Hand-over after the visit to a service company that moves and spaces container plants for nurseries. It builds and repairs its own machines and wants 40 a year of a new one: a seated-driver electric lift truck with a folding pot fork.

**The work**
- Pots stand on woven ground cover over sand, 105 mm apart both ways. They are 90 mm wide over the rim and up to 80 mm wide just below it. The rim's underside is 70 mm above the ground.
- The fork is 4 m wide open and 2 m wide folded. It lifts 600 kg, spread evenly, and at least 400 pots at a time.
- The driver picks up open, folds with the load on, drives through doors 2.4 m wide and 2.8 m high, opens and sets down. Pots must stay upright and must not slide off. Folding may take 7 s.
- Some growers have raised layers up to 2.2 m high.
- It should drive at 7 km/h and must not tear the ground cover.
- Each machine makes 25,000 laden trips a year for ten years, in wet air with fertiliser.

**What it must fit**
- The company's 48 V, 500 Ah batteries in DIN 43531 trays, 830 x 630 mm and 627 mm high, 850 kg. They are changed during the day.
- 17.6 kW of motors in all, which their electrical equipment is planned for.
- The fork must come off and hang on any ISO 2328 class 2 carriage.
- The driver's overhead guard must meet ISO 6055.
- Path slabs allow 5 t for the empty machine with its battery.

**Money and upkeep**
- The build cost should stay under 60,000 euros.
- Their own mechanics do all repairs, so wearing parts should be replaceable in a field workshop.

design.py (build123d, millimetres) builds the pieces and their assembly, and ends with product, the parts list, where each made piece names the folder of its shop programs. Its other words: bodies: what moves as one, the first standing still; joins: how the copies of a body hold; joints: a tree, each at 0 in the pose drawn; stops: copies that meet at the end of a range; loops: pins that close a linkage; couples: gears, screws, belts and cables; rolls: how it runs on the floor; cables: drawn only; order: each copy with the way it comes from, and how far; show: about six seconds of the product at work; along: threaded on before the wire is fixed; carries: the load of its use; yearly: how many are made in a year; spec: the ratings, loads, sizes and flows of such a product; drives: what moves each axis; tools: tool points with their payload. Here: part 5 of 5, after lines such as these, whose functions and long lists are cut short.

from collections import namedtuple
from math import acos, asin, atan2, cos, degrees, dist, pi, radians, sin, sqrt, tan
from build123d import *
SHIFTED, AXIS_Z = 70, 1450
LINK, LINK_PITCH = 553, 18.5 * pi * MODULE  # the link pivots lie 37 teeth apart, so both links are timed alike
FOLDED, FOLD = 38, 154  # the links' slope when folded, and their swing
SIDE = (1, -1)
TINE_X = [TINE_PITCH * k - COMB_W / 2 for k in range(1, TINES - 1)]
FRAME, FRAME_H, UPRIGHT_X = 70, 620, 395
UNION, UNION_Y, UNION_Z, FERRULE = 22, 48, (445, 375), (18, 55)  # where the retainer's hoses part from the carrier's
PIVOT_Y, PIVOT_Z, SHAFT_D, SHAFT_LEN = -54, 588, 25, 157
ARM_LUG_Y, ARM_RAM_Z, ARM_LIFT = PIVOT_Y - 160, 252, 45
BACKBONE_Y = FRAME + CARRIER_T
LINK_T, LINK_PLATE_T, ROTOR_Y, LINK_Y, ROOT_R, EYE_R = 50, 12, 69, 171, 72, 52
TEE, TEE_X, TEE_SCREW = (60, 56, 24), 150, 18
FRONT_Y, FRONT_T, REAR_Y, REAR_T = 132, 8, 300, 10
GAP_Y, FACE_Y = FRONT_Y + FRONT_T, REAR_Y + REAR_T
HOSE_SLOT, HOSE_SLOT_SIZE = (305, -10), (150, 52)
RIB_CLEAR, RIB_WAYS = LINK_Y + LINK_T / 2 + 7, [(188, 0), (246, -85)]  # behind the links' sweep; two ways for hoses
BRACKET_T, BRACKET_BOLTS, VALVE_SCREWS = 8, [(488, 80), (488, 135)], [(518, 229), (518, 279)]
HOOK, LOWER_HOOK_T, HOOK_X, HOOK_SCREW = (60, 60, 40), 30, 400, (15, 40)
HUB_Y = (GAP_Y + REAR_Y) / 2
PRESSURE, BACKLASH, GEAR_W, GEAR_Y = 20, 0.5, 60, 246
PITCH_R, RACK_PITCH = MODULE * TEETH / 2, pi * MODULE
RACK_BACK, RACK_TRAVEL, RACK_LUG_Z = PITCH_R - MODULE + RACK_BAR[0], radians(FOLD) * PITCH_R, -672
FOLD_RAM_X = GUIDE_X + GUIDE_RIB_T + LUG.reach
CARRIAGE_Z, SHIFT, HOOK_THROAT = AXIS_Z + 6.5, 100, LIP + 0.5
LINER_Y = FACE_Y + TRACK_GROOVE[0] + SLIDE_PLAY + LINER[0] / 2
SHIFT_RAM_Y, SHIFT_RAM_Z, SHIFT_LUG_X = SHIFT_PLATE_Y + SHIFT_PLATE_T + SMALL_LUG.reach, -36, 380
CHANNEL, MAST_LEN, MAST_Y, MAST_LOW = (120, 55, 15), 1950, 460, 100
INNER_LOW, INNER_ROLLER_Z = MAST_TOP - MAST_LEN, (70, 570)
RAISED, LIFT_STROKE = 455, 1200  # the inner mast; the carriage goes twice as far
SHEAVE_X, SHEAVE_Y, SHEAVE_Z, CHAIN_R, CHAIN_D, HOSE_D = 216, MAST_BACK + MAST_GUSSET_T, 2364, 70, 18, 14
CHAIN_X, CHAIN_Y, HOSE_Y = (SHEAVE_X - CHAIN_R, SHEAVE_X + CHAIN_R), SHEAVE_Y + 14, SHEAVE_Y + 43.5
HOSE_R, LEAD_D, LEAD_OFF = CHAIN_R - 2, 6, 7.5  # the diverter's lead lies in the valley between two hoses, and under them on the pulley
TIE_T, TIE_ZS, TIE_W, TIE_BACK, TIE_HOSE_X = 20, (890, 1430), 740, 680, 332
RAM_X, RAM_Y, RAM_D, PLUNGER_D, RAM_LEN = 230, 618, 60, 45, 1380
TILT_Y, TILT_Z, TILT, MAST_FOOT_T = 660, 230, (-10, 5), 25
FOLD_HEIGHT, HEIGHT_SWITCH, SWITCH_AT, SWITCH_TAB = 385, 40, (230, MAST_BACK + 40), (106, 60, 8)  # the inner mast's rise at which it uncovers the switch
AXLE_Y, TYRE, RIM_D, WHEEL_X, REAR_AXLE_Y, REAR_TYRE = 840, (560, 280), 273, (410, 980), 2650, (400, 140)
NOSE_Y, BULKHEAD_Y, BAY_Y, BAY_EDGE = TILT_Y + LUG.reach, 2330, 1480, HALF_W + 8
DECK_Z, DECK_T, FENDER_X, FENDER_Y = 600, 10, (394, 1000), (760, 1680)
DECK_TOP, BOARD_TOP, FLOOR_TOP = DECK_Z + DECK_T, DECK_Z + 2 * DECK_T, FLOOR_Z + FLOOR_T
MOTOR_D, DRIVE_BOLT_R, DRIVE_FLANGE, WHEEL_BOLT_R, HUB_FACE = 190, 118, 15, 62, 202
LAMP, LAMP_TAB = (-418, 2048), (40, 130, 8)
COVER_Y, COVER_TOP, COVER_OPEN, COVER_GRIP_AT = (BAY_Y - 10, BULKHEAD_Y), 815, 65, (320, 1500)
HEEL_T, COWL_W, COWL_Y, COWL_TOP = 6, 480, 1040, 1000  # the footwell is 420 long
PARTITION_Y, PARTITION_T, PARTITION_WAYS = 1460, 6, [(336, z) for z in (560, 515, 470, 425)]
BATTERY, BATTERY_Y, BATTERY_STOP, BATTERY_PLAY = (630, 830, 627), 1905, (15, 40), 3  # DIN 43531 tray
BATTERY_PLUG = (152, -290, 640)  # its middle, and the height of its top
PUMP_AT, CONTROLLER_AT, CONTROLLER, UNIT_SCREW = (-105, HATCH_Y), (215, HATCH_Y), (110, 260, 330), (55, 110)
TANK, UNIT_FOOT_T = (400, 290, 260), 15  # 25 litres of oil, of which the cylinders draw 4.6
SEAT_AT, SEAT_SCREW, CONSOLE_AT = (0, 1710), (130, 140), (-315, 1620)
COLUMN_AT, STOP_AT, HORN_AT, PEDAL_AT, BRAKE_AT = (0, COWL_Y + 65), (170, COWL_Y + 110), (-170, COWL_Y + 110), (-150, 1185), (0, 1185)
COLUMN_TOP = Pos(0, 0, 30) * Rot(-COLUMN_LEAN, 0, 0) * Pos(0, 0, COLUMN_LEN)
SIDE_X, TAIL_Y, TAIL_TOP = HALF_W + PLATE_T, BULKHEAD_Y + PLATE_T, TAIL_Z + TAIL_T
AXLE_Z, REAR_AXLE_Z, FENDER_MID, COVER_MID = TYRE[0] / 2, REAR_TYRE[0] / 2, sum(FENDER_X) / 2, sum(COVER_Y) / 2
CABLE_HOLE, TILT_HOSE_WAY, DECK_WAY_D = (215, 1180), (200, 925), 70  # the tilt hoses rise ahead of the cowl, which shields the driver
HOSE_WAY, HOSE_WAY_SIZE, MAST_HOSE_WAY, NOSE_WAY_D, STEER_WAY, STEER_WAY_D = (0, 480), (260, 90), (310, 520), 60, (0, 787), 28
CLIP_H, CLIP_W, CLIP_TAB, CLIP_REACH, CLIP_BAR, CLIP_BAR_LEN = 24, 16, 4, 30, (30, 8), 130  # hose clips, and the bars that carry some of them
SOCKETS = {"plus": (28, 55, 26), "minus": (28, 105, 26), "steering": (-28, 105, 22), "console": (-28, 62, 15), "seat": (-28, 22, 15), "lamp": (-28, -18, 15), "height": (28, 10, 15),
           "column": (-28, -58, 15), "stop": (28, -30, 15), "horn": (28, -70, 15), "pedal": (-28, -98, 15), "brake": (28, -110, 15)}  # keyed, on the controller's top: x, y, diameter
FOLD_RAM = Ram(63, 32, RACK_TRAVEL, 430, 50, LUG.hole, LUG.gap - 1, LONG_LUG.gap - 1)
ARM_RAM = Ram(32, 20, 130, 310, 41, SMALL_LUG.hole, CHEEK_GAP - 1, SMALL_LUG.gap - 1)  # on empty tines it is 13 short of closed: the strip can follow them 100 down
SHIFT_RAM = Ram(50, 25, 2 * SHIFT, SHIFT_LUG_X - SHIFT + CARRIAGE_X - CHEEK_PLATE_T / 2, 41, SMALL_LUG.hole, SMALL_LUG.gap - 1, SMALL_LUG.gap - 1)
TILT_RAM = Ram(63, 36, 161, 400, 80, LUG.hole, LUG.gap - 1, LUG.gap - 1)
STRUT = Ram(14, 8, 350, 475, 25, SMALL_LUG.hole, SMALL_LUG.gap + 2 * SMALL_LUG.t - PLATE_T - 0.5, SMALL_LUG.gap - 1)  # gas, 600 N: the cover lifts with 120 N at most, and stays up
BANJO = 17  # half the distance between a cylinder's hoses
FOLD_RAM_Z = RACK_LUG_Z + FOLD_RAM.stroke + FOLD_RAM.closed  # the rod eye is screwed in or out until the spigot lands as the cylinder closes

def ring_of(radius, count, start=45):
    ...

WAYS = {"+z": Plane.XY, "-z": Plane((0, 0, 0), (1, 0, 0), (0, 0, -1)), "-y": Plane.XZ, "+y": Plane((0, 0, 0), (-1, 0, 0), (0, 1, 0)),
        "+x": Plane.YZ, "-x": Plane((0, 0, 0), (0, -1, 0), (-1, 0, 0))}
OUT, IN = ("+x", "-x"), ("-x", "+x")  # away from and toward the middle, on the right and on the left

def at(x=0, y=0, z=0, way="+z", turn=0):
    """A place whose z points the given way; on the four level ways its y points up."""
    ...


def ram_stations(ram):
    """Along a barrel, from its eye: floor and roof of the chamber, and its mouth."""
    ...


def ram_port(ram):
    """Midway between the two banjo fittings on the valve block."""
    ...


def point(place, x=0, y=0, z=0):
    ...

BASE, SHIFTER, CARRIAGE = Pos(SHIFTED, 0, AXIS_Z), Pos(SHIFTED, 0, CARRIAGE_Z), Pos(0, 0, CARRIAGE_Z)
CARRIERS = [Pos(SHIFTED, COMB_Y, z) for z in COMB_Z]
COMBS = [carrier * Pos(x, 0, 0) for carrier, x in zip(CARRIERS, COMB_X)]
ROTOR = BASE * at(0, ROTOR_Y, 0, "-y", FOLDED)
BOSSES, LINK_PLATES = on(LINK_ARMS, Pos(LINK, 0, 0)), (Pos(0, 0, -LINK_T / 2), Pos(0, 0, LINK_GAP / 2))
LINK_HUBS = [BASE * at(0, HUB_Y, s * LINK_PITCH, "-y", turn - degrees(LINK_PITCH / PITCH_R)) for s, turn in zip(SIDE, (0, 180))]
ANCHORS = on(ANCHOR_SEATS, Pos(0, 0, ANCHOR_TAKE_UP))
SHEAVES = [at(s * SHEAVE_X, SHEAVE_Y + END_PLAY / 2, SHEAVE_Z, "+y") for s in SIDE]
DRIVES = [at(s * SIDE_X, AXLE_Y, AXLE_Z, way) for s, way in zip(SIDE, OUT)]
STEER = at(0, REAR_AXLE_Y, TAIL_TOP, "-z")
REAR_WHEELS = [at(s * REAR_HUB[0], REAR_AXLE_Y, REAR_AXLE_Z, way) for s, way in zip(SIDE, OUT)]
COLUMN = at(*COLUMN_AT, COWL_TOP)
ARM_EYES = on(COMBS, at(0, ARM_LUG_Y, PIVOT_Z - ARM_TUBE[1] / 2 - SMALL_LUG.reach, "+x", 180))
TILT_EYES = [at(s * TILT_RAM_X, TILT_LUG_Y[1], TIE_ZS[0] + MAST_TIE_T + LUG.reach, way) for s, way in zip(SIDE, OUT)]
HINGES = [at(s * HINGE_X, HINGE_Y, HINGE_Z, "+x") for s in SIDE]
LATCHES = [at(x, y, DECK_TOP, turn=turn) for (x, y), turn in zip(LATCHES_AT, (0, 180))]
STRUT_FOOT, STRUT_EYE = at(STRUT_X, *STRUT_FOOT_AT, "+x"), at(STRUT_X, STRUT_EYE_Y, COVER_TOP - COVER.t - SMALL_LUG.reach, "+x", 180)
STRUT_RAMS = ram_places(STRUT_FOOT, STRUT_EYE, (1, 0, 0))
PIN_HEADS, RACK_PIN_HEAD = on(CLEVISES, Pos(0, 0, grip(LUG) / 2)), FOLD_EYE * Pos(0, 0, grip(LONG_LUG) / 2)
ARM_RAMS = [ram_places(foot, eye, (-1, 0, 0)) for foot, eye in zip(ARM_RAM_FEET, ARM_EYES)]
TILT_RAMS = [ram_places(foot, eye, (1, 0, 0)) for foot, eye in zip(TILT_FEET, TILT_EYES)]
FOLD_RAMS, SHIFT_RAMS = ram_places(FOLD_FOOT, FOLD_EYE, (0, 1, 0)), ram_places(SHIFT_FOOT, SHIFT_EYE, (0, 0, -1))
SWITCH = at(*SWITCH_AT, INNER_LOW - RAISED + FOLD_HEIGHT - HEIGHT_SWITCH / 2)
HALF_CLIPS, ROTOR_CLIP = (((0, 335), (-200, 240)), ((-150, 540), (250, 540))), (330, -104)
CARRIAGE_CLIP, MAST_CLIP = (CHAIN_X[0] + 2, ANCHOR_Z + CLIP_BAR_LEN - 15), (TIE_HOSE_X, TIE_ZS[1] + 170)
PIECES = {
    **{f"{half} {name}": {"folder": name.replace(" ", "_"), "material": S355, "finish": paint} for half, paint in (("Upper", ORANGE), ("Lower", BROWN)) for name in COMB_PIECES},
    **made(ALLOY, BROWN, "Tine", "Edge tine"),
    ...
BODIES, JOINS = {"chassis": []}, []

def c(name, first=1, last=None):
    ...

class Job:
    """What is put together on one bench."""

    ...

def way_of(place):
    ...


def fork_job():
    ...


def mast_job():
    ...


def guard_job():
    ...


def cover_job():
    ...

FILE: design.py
def truck_job():
    sides, deck = c("Side plate", 1, 2), c("Deck")
    job = Job("truck", "chassis", c("Floor"))
    job.put(c("Battery stop", 1, 3), "+z", to=c("Floor"))
    for k, way in enumerate(OUT):
        job.put(sides[k:k + 1], way, to=c("Floor"))
    job.put(c("Nose plate"), "-y", to=sides + c("Floor"))
    job.put(c("Bulkhead"), "+z", 800, sides + c("Floor"))
    job.put(c("Partition"), "+z", 800, sides + c("Floor"))
    job.put(c("Tail plate") + deck, "+z", 400, sides)
    job.put(c("Deck strip", 1, 2), "+z", 400, (sides, deck * 2))
    job.put(c("Outrigger", 1, 4) + c("Guard bracket", 1, 2), "-z", 600, (sides * 3, deck * 4 + c("Deck strip", 1, 2)))
    job.put(c("Step"), "-z", 400, deck)
    job.put(c("Lug", 1, 4), "-y", to=c("Nose plate"))
    job.put(c("Tilt pad", 1, 2) + c("Heel plate") + c("Fender post", 1, 6), "+z", to=deck)
    job.put(c("Lug", 5, 8), "+z", to=([pad for pad in c("Tilt pad", 1, 2) for _ in SIDE],))
    for k in range(2):
        job.put(c("Fender rail", k + 1), "+z", to=c("Fender post", 3 * k + 1, 3 * k + 3))
    for k in range(2):
        job.plugs("Fender plug", k, c("Fender rail", k + 1))
    job.put(c("Deck grommet", 1, 2), "+z", 30)
    job.put(c("Nose grommet", 1, 2) + c("Nose trim"), "-y", 40)
    job.put(c("Bulkhead grommet"), "+y", 40)
    job.put(c("Partition grommet", 1, len(PARTITION_WAYS)), "-y", 20)
    job.put(c("Steer case") + c("Steer flange"), "+z", 400, body=["chassis", "steering"])
    job.put(c("Steer screw", 1, 4), "+z", 300)
    king = Job("king post", "steering", c("King post"))
    king.put(c("King plate"), "+z", to=c("King post"))
    king.put(c("Rear axle"), "+x", 300, c("King post"))
    job.fit(king, "-z", 500)
    job.put(c("King screw", 1, 4), "-z", 60, body="steering")
    for k, way in enumerate(OUT):
        job.put(c("Rear hub", k + 1) + c("Rear tyre", k + 1), [[SIDE[k] * 150, 0, 0], [0, 600, 0]], body=f"{HANDS[k]} rear wheel")
        job.cap(6 + k, "steering")
        job.put(c("Drive case", k + 1) + c("Drive hub", k + 1), way, 900, body=["chassis", f"{HANDS[k]} wheel"])
        job.put(c("Drive screw", 4 * k + 1, 4 * k + 4), way, 300)
        job.put(c("Rim", k + 1) + c("Tyre", 2 * k + 1, 2 * k + 2), way, 700, body=f"{HANDS[k]} wheel")
        job.put(c("Wheel bolt", 5 * k + 1, 5 * k + 5), way, 500, body=f"{HANDS[k]} wheel")
    for copies in (c("Counterweight"), c("Counterweight", 2), c("Counterweight bolt", 1, 2)):
        job.put(copies, "+z", 400)
    job.fit(mast_job(), "-y")
    for k in range(2):
        job.pin(c("Clevis pin", k + 1), c("Circlip", k + 1), PIN_HEADS[k], travel=74, clip_way=[[-SIDE[k] * 9, 0, 0], [0, 20, 0], [-SIDE[k] * 150, 0, 0]])
        job.put(c("Tilt barrel", k + 1) + c("Tilt rod", k + 1), "+z", 150, body=[f"{HANDS[k]} tilt barrel", f"{HANDS[k]} tilt rod"])
        job.pin(c("Clevis pin", k + 3), c("Circlip", k + 3), PIN_HEADS[k + 2])
        job.pin(c("Clevis pin", k + 5), c("Circlip", k + 5), PIN_HEADS[k + 4], "outer mast")
        hood = Job(f"{HANDS[k]} hood", "chassis", c("Hood", k + 1))
        for copies, way in ((c("Skirt", k + 1), "-y"), (c("Skirt bar", k + 1), "-y"), (c("Skirt bolt", 3 * k + 1, 3 * k + 3), "-y"), (c("Skirt nut", 3 * k + 1, 3 * k + 3), "+y")):
            hood.put(copies, way, 60)
        job.fit(hood, "-y", 400)
    job.put(c("Hood screw", 1, 6), "+z", 100)
    job.put(c("Pump unit") + c("Controller"), "+z", 500)
    job.put(c("Unit screw", 1, 4), "-z", 60)
    for copies in (c("Footboard"), c("Footboard screw", 1, 4) + c("Deck grommet", 3) + c("Pedal") + c("Brake pedal"), c("Pedal screw", 1, 4)):
        job.put(copies, "+z", 100)
    dash = Job("dash", "chassis", c("Cowl"))
    dash.put(c("Steering column") + c("Steering wheel"), "+z", body=["chassis", "steering wheel"])
    dash.put(c("Stop button") + c("Horn"), "+z", 100)
    dash.put(c("Dash screw", 1, 6), "-z", 60)
    job.fit(dash, "+z")
    job.put(c("Cowl screw", 1, 4), [[0, 0, 200], [0, 330, 0]])
    job.fit(guard_job(), "+z", 1800)
    job.put(c("Guard screw", 1, 8), "+z", 400)
    job.put(c("Battery"), [[0, 0, 670], [0, -65, 0], [1400, 0, 0]], to=c("Floor"), join="rests")  # it is changed sideways, between the pillars
    job.fit(cover_job(), [[0, 0, 560], [0, 1300, 0]])
    job.put(c("Cover screw", 1, 4), "+y", 60)
    job.put(c("Short clevis pin", 6), "-x", 100)
    job.put(c("Small circlip", 6), "+x", 12, c("Short clevis pin", 6), "snap")
    for k, hand in enumerate(HANDS):
        job.put(c("Latch post", k + 1) + c("Latch lever", k + 1), "+z", 60, body=["chassis", f"{hand} latch"])
    job.fit(fork_job(), [[0, 0, 16], [0, -600, 0]])
    job.put(c("Lower hook", 1, 2), "-z", 100, body="shifter")
    job.put(c("Hook screw", 1, 4), "+y", 44, body="shifter")
    return job


HANDS, HALVES, ARMS, LEVELLERS = ("right", "left"), ("upper half", "lower half"), ("upper retainer", "lower retainer"), ("upper link", "lower link")
ROLLS = ("Chain roller", "Hose pulley")
ORDER = truck_job().steps


# ======== Joints and drives

X, Y, Z, AHEAD = [1, 0, 0], [0, 1, 0], [0, 0, 1], [0, -1, 0]


def joint(name, kind, carrier, place, axis, span=None, moves=None):
    return {"name": name, "type": kind, "on": carrier, "moves": moves or name, "at": point(place), "axis": list(axis), **({"range": list(span)} if span else {})}


def ram_joints(name, carrier, ram, places, swing):
    """A cylinder that swings on its foot while its rod slides."""
    out = (places[1].position - places[0].position).length - ram.closed
    return [joint(f"{name} barrel", "hinge", carrier, places[0], X, swing), joint(f"{name} rod", "slide", f"{name} barrel", places[1], way_of(places[1]), (-out, ram.stroke - out))]


LIFT_RANGE = (-RAISED, LIFT_STROKE - RAISED)
JOINTS = [
    *(joint(f"{hand} wheel", "hinge", "chassis", place * Pos(0, 0, HUB_FACE), X) for hand, place in zip(HANDS, DRIVES)),
    joint("steering", "hinge", "chassis", STEER, Z, (-80, 80)),
    *(joint(f"{hand} rear wheel", "hinge", "steering", place, X) for hand, place in zip(HANDS, REAR_WHEELS)),
    joint("steering wheel", "hinge", "chassis", COLUMN * COLUMN_TOP, way_of(COLUMN_TOP)),
    *({**joint(f"{hand} latch", "hinge", "chassis", place, Z, (0, 90)), "holds_by": [f"Latch post-{k + 1}", f"Latch lever-{k + 1}"]} for k, (hand, place) in enumerate(zip(HANDS, LATCHES))),
    {**joint("cover", "hinge", "chassis", HINGES[0], [-1, 0, 0], (0, COVER_OPEN)), "after": {f"{hand} latch": 90 for hand in HANDS}, "holds_by": ["Strut barrel-1", "Strut rod-1"]},
    *ram_joints("cover strut", "chassis", STRUT, STRUT_RAMS, (-8, 8)),
    joint("tilt", "hinge", "chassis", at(0, TILT_Y, TILT_Z), X, TILT, "outer mast"),
    *(j for hand, places in zip(HANDS, TILT_RAMS) for j in ram_joints(f"{hand} tilt", "chassis", TILT_RAM, places, (-12, 6))),
    {**joint("lift", "slide", "outer mast", at(0, MAST_Y, INNER_LOW), Z, LIFT_RANGE, "inner mast"), "after": {"fold": FOLD}},
    *(joint(f"{hand} {name.lower()}", "hinge", "inner mast", place * Pos(0, 0, y - SHEAVE_Y), Y) for hand, place in zip(HANDS, SHEAVES) for name, y in zip(ROLLS, (CHAIN_Y, HOSE_Y))),
    joint("carriage", "slide", "inner mast", at(0, MAST_Y, CARRIAGE_Z), Z, LIFT_RANGE),
    joint("side shift", "slide", "carriage", SHIFTER * Pos(0, LINER_Y, 0), X, (-SHIFT - SHIFTED, SHIFT - SHIFTED), "shifter"),
    joint("fold", "hinge", "shifter", BASE * Pos(0, HUB_Y, 0), AHEAD, (0, FOLD), "rotor"),
    joint("rack", "slide", "shifter", BASE * Pos(PITCH_R, GEAR_Y, 0), Z, (0, RACK_TRAVEL)),
    *(joint(name, "hinge", "shifter", place, AHEAD, (0, FOLD)) for name, place in zip(LEVELLERS, LINK_HUBS)),
    *(joint(name, "hinge", "rotor", place, Y, (0, FOLD)) for name, place in zip(HALVES, BOSSES)),
    *({**joint(name, "hinge", half, comb * Pos(0, PIVOT_Y, PIVOT_Z), [-1, 0, 0], (0, ARM_LIFT)), "after": {"fold": FOLD}} for name, half, comb in zip(ARMS, HALVES, COMBS)),
    *(j for name, half, places in zip(ARMS, HALVES, ARM_RAMS) for j in ram_joints(name, half, ARM_RAM, places, (-12, 2))),
]
LOOPS = [
    *({"between": [f"{hand} tilt rod", "outer mast"], "at": point(eye), "axis": X} for hand, eye in zip(HANDS, TILT_EYES)),
    *({"between": [link, half], "at": point(boss), "axis": Y} for link, half, boss in zip(LEVELLERS, HALVES, BOSSES[2:])),
    *({"between": [f"{arm} rod", arm], "at": point(eye), "axis": X} for arm, eye in zip(ARMS, ARM_EYES)),
    {"between": ["cover strut rod", "cover"], "at": point(STRUT_EYE), "axis": X},
]
COUPLES = [
    {"follows": "rack", "drive": "fold", "ratio": radians(PITCH_R), "between": ["Rack-1", "Pinion-3"]},
    *({"follows": name, "drive": "rack", "ratio": 1 / radians(PITCH_R), "between": [f"Pinion-{k + 1}", "Rack-1"]} for k, name in enumerate(LEVELLERS)),
    {"follows": "carriage", "drive": "lift", "ratio": 1, "cable": True},
]
OIL = 16  # N/mm2


def push(ram):
    return OIL * pi * ram.bore ** 2 / 4


def pull(ram):
    return push(ram) - OIL * pi * ram.rod ** 2 / 4


def drive(name, fixed, moving, rated, peak, speed):
    """A cylinder's brake is its load-holding valve; tilt and lift name one of their two cylinders and are rated for both"""
    return {"joint": name, "by": [fixed, moving], "rated": round(rated), "peak": round(peak), "speed": speed, "brake": True}


TILT_ARM, RETAINER_ARM = 0.6, 0.117  # the shortest lever that each cylinder has, in metres
DRIVES_RATED = [
    *(drive(f"{hand} wheel", f"Drive case-{k + 1}", f"Drive hub-{k + 1}", 520, 1400, 455) for k, hand in enumerate(HANDS)),
    drive("steering", "Steer case-1", "Steer flange-1", 480, 900, 45),
    drive("tilt", "Tilt barrel-1", "Tilt rod-1", 2 * pull(TILT_RAM) * TILT_ARM, 2 * push(TILT_RAM) * TILT_ARM, 3),
    drive("lift", "Lift barrel-1", "Lift plunger-1", 0.9 * OIL * pi * PLUNGER_D ** 2 / 2, OIL * pi * PLUNGER_D ** 2 / 2, 105),
    drive("side shift", "Shift barrel-1", "Shift rod-1", pull(SHIFT_RAM), push(SHIFT_RAM), 100),
    drive("fold", "Fold barrel-1", "Fold rod-1", pull(FOLD_RAM) * PITCH_R / 1000, push(FOLD_RAM) * PITCH_R / 1000, 28),
    *(drive(arm, f"Retainer barrel-{k + 1}", f"Retainer rod-{k + 1}", pull(ARM_RAM) * RETAINER_ARM, push(ARM_RAM) * RETAINER_ARM, 30) for k, arm in enumerate(ARMS)),
]


# ======== Chains, hoses and cables

TRUCK, FLAT, HOSE, LEAD, HOSE_TURN = Pos(), None, "black rubber", "black plastic", 53


def route(legs):
    """A leg is a body, a frame and points in it; a point may name its way. Gives body, place and direction of each."""
    stops = [(body, Vector(point(frame, *p[:3])), p[3:]) for body, frame, *points in legs for p in points]
    beside = lambda k: stops[min(max(k, 0), len(stops) - 1)][1]
    return [(body, place, WAYS[way[0]].z_dir if way else (beside(k + 1) - beside(k - 1)).normalized()) for k, (body, place, way) in enumerate(stops)]


def laid(d, finish, stops):
    return {"d": d, "finish": finish, "through": [[body, [round(v, 1) for v in place], [round(v, 3) for v in way]] for body, place, way in stops]}


def cable(d, finish, *legs):
    return laid(d, finish, route(legs))


def twin(d, finish, *legs):
    """Two side by side. Each leg begins with the way from the middle to one of them; FLAT keeps both in a plane across the truck."""
    middle, shifts = route([leg[1:] for leg in legs]), []
    for (_, _, way), across in zip(middle, (leg[0] for leg in legs for _ in leg[3:])):
        shift = Vector(across) if across else Vector(-way.Z, 0, way.X).normalized() * (d / 2 + 1)
        shifts.append(-shift if shifts and shift.dot(shifts[-1]) < 0 else shift)
    return [laid(d, finish, [(body, place + s * shift, way) for (body, place, way), shift in zip(middle, shifts)]) for s in SIDE]


def banjos(body, ram, barrel, side, way):
    """The last leg of a pair of hoses; side is the way from a banjo's middle to its hose."""
    return (barrel.z_axis.direction * BANJO, body, TRUCK, (*(Vector(point(barrel * ram_port(ram))) + Vector(side) * 8), way))


def over_sheave(s, y, radius=CHAIN_R):
    """From the outside inward."""
    return ("inner mast", at(s * SHEAVE_X, y, SHEAVE_Z), (s * radius, 0, 0, "+z"), *((s * u, 0, v) for u, v in ring_of(radius, 8)[:3]), (-s * radius, 0, 0, "-z"))


def up_the_mast(s, across=0):
    """From behind the nose plate through both ties to the clip above them."""
    x, z = MAST_HOSE_WAY
    return [("chassis", at(across, 0, 0), (s * 200, 880, z - 40), (s * x, NOSE_Y + 10, z, "-y")),
            ("outer mast", at(across, 0, 0), (s * TIE_HOSE_X, 620, z + 110), *((s * TIE_HOSE_X, HOSE_Y, high, "+z") for high in (*TIE_ZS, MAST_CLIP[1])))]


def u_turn(s, radius):
    """Down from a clip on the carriage, inward and up again."""
    middle = s * (CARRIAGE_CLIP[0] - HOSE_TURN)
    return (middle + s * radius, 0, 0, "-z"), *((middle + s * u, 0, -v) for u, v in ring_of(radius, 8)[:3]), (middle - s * radius, 0, 0, "+z")


def mast_hoses(s):
    inside, outside = up_the_mast(s)
    deep = (0, HOSE_D / 2, 0)
    return [((0, 0, 8), "chassis", TRUCK, (s * 55, VALVE_FACE, 485, "-y")), ((0, 0, 8), *inside), ((0, 6, 6), *outside[:3]), (deep, *outside[:2], *outside[3:]),
            (deep, *over_sheave(s, HOSE_Y, HOSE_R)),
            (deep, "carriage", at(0, HOSE_Y, CARRIAGE_Z + CARRIAGE_CLIP[1]), *u_turn(s, HOSE_TURN))]


VALVE_FACE, TANK_TOP, CONTROL_FACE, CONTROL_TOP = PUMP_AT[1] - TANK[1] / 2, FLOOR_TOP + UNIT_FOOT_T + TANK[2], CONTROLLER_AT[1] - CONTROLLER[1] / 2, FLOOR_TOP + CONTROLLER[2]
BAY_X, BEHIND_ROTOR, BEHIND_CARRIER, VALVE_Y = PARTITION_WAYS[0][0], -LINK_T / 2 - TEE[2] / 2, BACKBONE_Y + CLIP_H / 2, GAP_Y + BRACKET_T + 35
CLIP_MID, BEFORE_ROTOR = (LINK_T - CLIP_H) / 2, LINK_T / 2 + 18
# Leaf chains ISO 4347 LH 0834, of a make that breaks at 40 kN, nearly six times their load; drawn round
CHAINS = [cable(CHAIN_D, "blackened steel", ("outer mast", ANCHORS[2 + k], (0, 0, 45, "+z")), over_sheave(s, CHAIN_Y), ("carriage", ANCHORS[k], (0, 0, 45, "-z")))
          for k, s in enumerate(SIDE)]
TRUCK_HOSES = [
    *(cable(18, HOSE, ("chassis", TRUCK, (s * 20, VALVE_FACE, 450, "-y"), (s * 60, NOSE_Y + 25, HOSE_WAY[1], "-y")),
            ("outer mast", TRUCK, (s * 80, 650, 420), (s * 115, RAM_Y + 5, 250), (s * (RAM_X - RAM_D / 2), RAM_Y, 180, OUT[k]))) for k, s in enumerate(SIDE)),
    *(hose for k, s in enumerate(SIDE) for hose in twin(
        HOSE_D, HOSE, ((8, 0, 0), "chassis", TRUCK, (s * 35, VALVE_FACE, 522, "-y"), (s * 150, 1000, 530), (s * TILT_HOSE_WAY[0], TILT_HOSE_WAY[1], DECK_TOP, "+z")),
        ((0, 8, 0), "chassis", TRUCK, (s * 205, 965, 750)),
        banjos(f"{HANDS[k]} tilt barrel", TILT_RAM, TILT_RAMS[k][0], (-s, 0, 0), OUT[k]))),
    *twin(HOSE_D, HOSE, *mast_hoses(-1), ((-8, 4, 2), "carriage", CARRIAGE, (-15, 525, SHIFT_RAM_Z - 12)), banjos("carriage", SHIFT_RAM, SHIFT_RAMS[0], (0, 1, 0), "-y")),
    *twin(HOSE_D, HOSE, *mast_hoses(1), ((-8, 0, 0), "carriage", CARRIAGE, (65, 510, 40), (95, 420, 140)),
          (FLAT, "carriage", CARRIAGE, (125, 380, 250), (210, 362, 310)), (FLAT, "shifter", BASE, (400, 335, 350), (490, 235, 365), (518, VALVE_Y, 296, "-z"))),
    cable(8, HOSE, ("chassis", TRUCK, (BRAKE_AT[0] + 20, BRAKE_AT[1] - 35, BOARD_TOP + 45, "+x"), (150, 1150, 680), (CABLE_HOLE[0] - 8, CABLE_HOLE[1] - 18, DECK_TOP, "-z"), (250, 1080, 530),
                    (330, AXLE_Y + 60, 440), (330, AXLE_Y, AXLE_Z + MOTOR_D / 2, "-z"))),
    cable(8, HOSE, ("chassis", TRUCK, (330, AXLE_Y - 20, AXLE_Z + MOTOR_D / 2 - 2, "+z"), (270, AXLE_Y - 40, 420, "-x"), (-270, AXLE_Y - 40, 420, "-x"), (-330, AXLE_Y - 20, AXLE_Z + MOTOR_D / 2 - 2, "-z"))),
]
UNION_HALF = (UNION_Z[0] - UNION_Z[1]) / 2
UNION_MID, UNION_X = UNION_Z[1] + UNION_HALF, UPRIGHT_X + FRAME / 2 + UNION
FORK_HOSES = [
    *twin(HOSE_D, HOSE, (FLAT, "shifter", BASE, (500, VALVE_Y + 19, 212, "-z"), (492, 225, 20), (HOOK_X, *RIB_WAYS[1], "-x")), banjos("shifter", FOLD_RAM, FOLD_RAMS[0], (1, 0, 0), "-x")),
    *twin(HOSE_D, HOSE, (FLAT, "shifter", BASE, (525, VALVE_Y - 6, 212, "-z"), (545, VALVE_Y - 6, 166), (595, VALVE_Y - 6, 148, "+x"), (725, VALVE_Y - 6, 170, "+x"),
                         *((725 + u, VALVE_Y - 6, 105 - v) for u, v in ring_of(65, 8, -45)[:3]), (725, VALVE_Y - 6, 40, "-x"), (560, VALVE_Y, 22), (HOOK_X, *RIB_WAYS[0], "-x"),
                         (HOSE_SLOT[0], FRONT_Y + 4, HOSE_SLOT[1]), (200, ROTOR_Y - BEHIND_ROTOR + 4, -35)),
          (FLAT, "rotor", ROTOR, *((u, -v, BEHIND_ROTOR) for u, v in ring_of(135, 6, 120)[:4]), (TEE_X - 22, 82, BEHIND_ROTOR), (TEE_X, TEE[1] / 2, BEHIND_ROTOR))),
    # The upper pair lies round the rotor's boss against the way the fork opens, so it is longest as folded and slackens by 200 as it opens.
    *twin(HOSE_D, HOSE, (FLAT, "rotor", ROTOR, (TEE_X + TEE[0] / 2, 0, BEHIND_ROTOR), (225, -35, BEHIND_ROTOR), (262, -92, -18), *((ROTOR_CLIP[0] + u, ROTOR_CLIP[1], CLIP_MID) for u in (-15, 40)),
                         (470, -95, 34), *((LINK + u, v, BEFORE_ROTOR) for u, v in ring_of(76, 8, -90)[:3])),
          (FLAT, "upper half", CARRIERS[0], (380, 123, 462), (290, 112, 405), (140, 98, 360), *((x, BEHIND_CARRIER, z, "-x") for x, z in HALF_CLIPS[0]), (-345, 105, 300)),
          ((0, 0, UNION_HALF), "upper half", COMBS[0], (-405, 135, UNION_MID - 10), (-UNION_X, UNION_Y + UNION, UNION_MID, "-y"))),
    *twin(HOSE_D, HOSE, ((0, 0, UNION_HALF), "upper half", COMBS[0], (-UNION_X - FERRULE[1], UNION_Y, UNION_MID, "-x"), (-610, 82, 408)), ((25, 0, 24), "upper half", COMBS[0], (-690, 20, 388), (-625, -50, 356)),
          ((0, 0, 18), "upper half", COMBS[0], (-420, -70, 328), (-200, -135, 368), (-90, -170, 370)), banjos("upper retainer barrel", ARM_RAM, ARM_RAMS[0][0], (-1, 0, 0), "+x")),
    *twin(HOSE_D, HOSE, (FLAT, "rotor", ROTOR, (TEE_X - TEE[0] / 2, 0, BEHIND_ROTOR), (80, 36, BEHIND_ROTOR), (30, 92, BEHIND_ROTOR), (-55, 110, -10),
                         *((u - ROTOR_CLIP[0], -ROTOR_CLIP[1], CLIP_MID) for u in (50, 0, -50)), (-553, 161, CLIP_MID), (-700, 215, 20), (-803, 174, 35)),
          (FLAT, "lower half", CARRIERS[1], (-680, 115, 495), (-560, 115, 480), (-485, 120, 505), (-390, 120, 528), (-260, 118, 538), *((x, BEHIND_CARRIER, z, "+x") for x, z in HALF_CLIPS[1])),
          ((0, 0, UNION_HALF), "lower half", COMBS[1], (405, 135, UNION_MID + 25), (UNION_X, UNION_Y + UNION, UNION_MID, "-y"))),
    *twin(HOSE_D, HOSE, ((0, 0, UNION_HALF), "lower half", COMBS[1], (UNION_X + FERRULE[1], UNION_Y, UNION_MID, "+x")), ((0, 0, 28), "lower half", COMBS[1], (595, 82, 425)),
          ((-8, 0, 12), "lower half", COMBS[1], (675, 20, 428), (595, -50, 395)),
          (FLAT, "lower half", COMBS[1], (400, -80, 275), (190, -140, 235), (85, -168, 295)), banjos("lower retainer barrel", ARM_RAM, ARM_RAMS[1][0], (1, 0, 0), "-x")),
]


def to_controller(d, socket, *points, before=()):
    """Ends in a plug on the controller's top; before: a leg on another body."""
    x, y, _ = SOCKETS[socket]
    return cable(d, LEAD, *before, ("chassis", TRUCK, *points, (CONTROLLER_AT[0] + x, CONTROLLER_AT[1] + y, CONTROL_TOP, "-z")))


def through_deck(u, v):
    return CABLE_HOLE[0] + u, CABLE_HOLE[1] + v, DECK_TOP, "-z"


def through_partition(k, across=0):
    x, z = PARTITION_WAYS[k]
    return (x + across, BAY_Y + 60, z, "-y"), (x + across, PARTITION_Y, z, "-y")


def from_cover(d, socket, place, lane):
    """Back under the cover, loose along its hinge, down the battery's right side, and forward."""
    (x, y), z = place, COVER_TOP - 19
    under = ("cover", TRUCK, (x, y, COVER_TOP, "-z"), (x + 8, y + 25, z), (lane - 90, 2150, z), (-30, 2280 + lane, z, "+x"))
    return to_controller(d, socket, (BAY_X - 25, 2300 + lane, z - 4, "+x"), (BAY_X + 4 + lane, 2295, 740, "-z"), (BAY_X + lane, 2100, 440), *through_partition(3, lane), (315, 1400, 480),
                         (250, CONTROLLER_AT[1] + SOCKETS[socket][1] + 20, 575), before=[under])


PLUG_X, PLUG_Y, PLUG_Z = BATTERY_PLUG[0] + 45, BATTERY_Y + BATTERY_PLUG[1], FLOOR_TOP + BATTERY_PLUG[2] - 2
LEADS = [
    *(to_controller(16, pole, (PLUG_X, PLUG_Y + along, PLUG_Z, "+x"), (290, PLUG_Y + along + 10, PLUG_Z + 2, "+x"), (BAY_X + 4, PLUG_Y + along + 20, 730, "-z"), *through_partition(k),
                    (290, CONTROLLER_AT[1] + SOCKETS[pole][1] + 25, 560 - 10 * k)) for k, (pole, along) in enumerate((("plus", -20), ("minus", 20)))),
    cable(28, LEAD, ("chassis", TRUCK, (240, CONTROL_FACE, 400, "-y"), (265, 980, 420), (270, AXLE_Y + 40, AXLE_Z + MOTOR_D / 2 - 9))),
    cable(28, LEAD, ("chassis", TRUCK, (190, CONTROL_FACE, 300, "-y"), (80, 960, 290), (-160, AXLE_Y, AXLE_Z, "-x"))),
    *(cable(d, LEAD, ("chassis", TRUCK, (CONTROLLER_AT[0] - CONTROLLER[0] / 2, y, TANK_TOP + 25, "-x"), (PUMP_AT[0] + x, y, TANK_TOP + 25, "-x"))) for d, x, y in ((30, 190, 1395), (10, 180, 1200))),
    to_controller(12, "steering", (0, REAR_AXLE_Y - 30, TAIL_TOP + 215, "+z"), (0, REAR_AXLE_Y - 90, 830), (0, TAIL_Y + 5, STEER_WAY[1], "-y"), (0, BULKHEAD_Y - 20, STEER_WAY[1], "-y"),
                  (200, 2270, 793), (BAY_X - 20, 2130, 792), (BAY_X + 8, 2020, 700), (BAY_X + 8, 1800, 490), *through_partition(2), (290, 1432, 490), (225, 1420, 545)),
    to_controller(8, "column", (*COLUMN_AT, COWL_TOP, "-z"), (120, 1120, 780), through_deck(-16, 10)),
    to_controller(8, "stop", (*STOP_AT, COWL_TOP, "-z"), (210, 1170, 760), through_deck(10, 18)),
    to_controller(6, "horn", (*HORN_AT, COWL_TOP, "-z"), (-60, 1075, 860), (170, 1100, 760), through_deck(18, 2)),
    to_controller(6, "pedal", (PEDAL_AT[0] + 20, PEDAL_AT[1] - 45, BOARD_TOP + 20, "+x"), (-60, 1105, 650), (100, 1105, 660), (185, 1150, 680), through_deck(-20, -5)),
    to_controller(5, "brake", (BRAKE_AT[0] + 20, BRAKE_AT[1] - 40, BOARD_TOP + 20, "+x"), (170, 1135, 700), through_deck(14, -16)),
    from_cover(6, "console", CONSOLE_AT, -4),
    from_cover(5, "seat", SEAT_AT, 4),
    to_controller(6, "lamp", (LAMP[0] - 44, 1076, LAMP[1] - 22), (-478, 1085, 1985), (-480, 1100, 1850, "-z"), (-480, 1100, 830, "-z"), (-440, 1000, 660), (-300, 925, 650),
                  (-TILT_HOSE_WAY[0] - 10, TILT_HOSE_WAY[1] + 20, DECK_Z, "-z"), (-170, 1060, 565), (60, 1150, 570), (150, 1262, 560)),
    to_controller(5, "height", (215, 880, 550), (290, 1100, 560), (285, 1285, 550),
                  before=[("outer mast", SWITCH, (HEIGHT_SWITCH / 2, 5, HEIGHT_SWITCH / 2, "+x"), (65, 70, 45)), ("chassis", TRUCK, (MAST_HOSE_WAY[0] - 18, NOSE_Y + 10, MAST_HOSE_WAY[1] + 8, "+y"))]),

    cable(LEAD_D, LEAD, ("chassis", TRUCK, (190, CONTROL_FACE, 450, "-y")), up_the_mast(1, -16)[0], up_the_mast(1, -LEAD_OFF)[1], over_sheave(1, HOSE_Y, HOSE_R - LEAD_OFF),
          ("carriage", CARRIAGE * Pos(0, HOSE_Y, CARRIAGE_CLIP[1]), *u_turn(1, HOSE_TURN + LEAD_OFF)), ("carriage", CARRIAGE, (68, 522, 50), (95, 430, 150), (125, 388, 268), (210, 372, 326)),
          ("shifter", BASE, (400, 345, 366), (540, 240, 375), (590, VALVE_Y, 274, "-z"))),
    cable(5, LEAD, ("shifter", BASE, (FOLD_RAM_X + 52, GEAR_Y, FOLD_RAM_Z - ram_stations(FOLD_RAM)[0] + 5, "+z"), (330, 235, 10), (HOOK_X, RIB_WAYS[0][0] + 20, RIB_WAYS[0][1], "+x"), (540, 235, 110),
                    (590, VALVE_Y, 234, "+z"))),
]
# Supply, all from the 48 V 500 Ah battery, through its 355 A fuse, its plug, two 70 mm2 cables and the main contactor; neither pole is on the frame.
# The plug is the isolator. To charge, it is pulled and the charger's lead goes in its place, so the cover stands open while the cells gas.
#   48 V, 2 x 300 A  peak (110 A rated), controller's two traction inverters -> wheel motors, 3 x 35 mm2; each cable also holds the parking brake's pair and the encoder's
#   48 V, 200 A      pump inverter -> pump motor; the controller keeps the sum of all battery currents under the fuse's
#   48 V, 20 A       steering inverter -> steering motor, with its brake and angle encoder in the same cable
#   48 V, 2 x 1 A    lamp output -> work lamp; horn output -> horn
#   12 V, 15 A       controller's converter -> harness to the spools' coils and the pressure sensor; lead to the mast's height switch; lead over the mast to the diverter's plug,
#                    two cores for the coil and two that go on to the fold cylinder's end switch
#   5 V              controller's inputs <- steering column with the horn button, drive pedal, brake pedal's switch, lever console and seat switch, a cable each
#   The stop button lies in the main contactor's coil: all motors stop, their spring brakes close and the spools centre.
# The brake pedal's master cylinder works the discs in both wheel drives through a hose of its own, with or without power: 10 kN at the tyres, 20% of the laden weight.
#   The spring brakes close by themselves at a standstill and when the seat is left.
# Oil, 160 bar, a spool each: both lift cylinders (20 l/min); both tilt cylinders (12); the side shift (12); the fork (8).
#   The loaded side shift needs 13 kN on its greased liners, and its cylinder pulls with 23.
#   The fork's pair goes to the diverter: coil on to the fold cylinder, coil off through the rotor's tee to both retainers.
#   Lowered, the retainers float: their spool opens both lines to the tank, and the strips ride on the tines by their own weight, down as these take a load and up again.
#   Their joints' range is that over empty tines. Folded, the lower retainer would rise into the upper comb, so they are raised only while the end switch says open.
#   Folding dips the lower comb by 670. So the coil is switched on only while the height switch says that the carriage is 770 up, and only after the retainers
#   have floated for three seconds; below that height the lift goes on down only while the end switch says open. A broken lead reads as low, and as not open.
# The hoses that bend over the mast and in the fork are thermoplastic, SAE 100R18, with a least bend radius of 40.
# Hoses and cables are laid and plugged in last; their fittings and plugs are not drawn
CABLES = CHAINS + TRUCK_HOSES + FORK_HOSES + LEADS

HALF_PAYLOAD = 300  # under it the tips of the tines sink 50 to 60 mm; two to three degrees of back tilt make up for that
product = {
    "name": "Folding pot fork on a greenhouse lift truck",
    "yearly": 40,
    "pieces": PIECES,
    "bodies": BODIES,
    "joins": JOINS,
    "joints": JOINTS,
    "stops": [{"joint": "cover", "at": 0, "between": ["Battery cover-1", "Deck-1"]}, {"joint": "cover", "at": COVER_OPEN, "between": ["Strut rod-1", "Strut barrel-1"]}],
    "loops": LOOPS,
    "couples": COUPLES,
    "drives": DRIVES_RATED,
    "tools": [{"on": f"{half} tine beam-1", "at": point(comb, 0, -750, 0), "payload_kg": HALF_PAYLOAD} for half, comb in zip(("Upper", "Lower"), COMBS)],
    "rolls": {"along": AHEAD, "wheels": [*([f"{hand} wheel", *c("Tyre", 2 * k + 1, 2 * k + 2)] for k, hand in enumerate(HANDS)),
                                         *([f"{hand} rear wheel", f"Rear tyre-{k + 1}"] for k, hand in enumerate(HANDS))]},
    "cables": CABLES,
    "order": ORDER,
    "show": [
        {"move": {"fold": FOLD, "side shift": -SHIFTED}, "seconds": 2},
        {"move": {"lift": 5 - RAISED, "upper retainer": ARM_LIFT, "lower retainer": ARM_LIFT}, "seconds": 1},
        {"move": {"roll": 1200}, "seconds": 1},
        {"move": {"upper retainer": 0, "lower retainer": 0}, "seconds": 0.6},
        {"move": {"lift": 0, "tilt": -3}, "seconds": 0.8},
        {"move": {"fold": 0, "side shift": 0, "roll": 0}, "seconds": 2},
        {"move": {"tilt": 0, "steering": 30, "steering wheel": 120}, "seconds": 0.6},
    ],
    "carries": [{"on": c("Tine", len(TINE_X) * k + 1, len(TINE_X) * (k + 1)), "newtons": round(9.81 * HALF_PAYLOAD)} for k in range(2)] + [{"on": ["Seat-1"], "newtons": 1000}],
    "spec": {"grams": 4113000, "volts": 48, "watts": 17600},
}
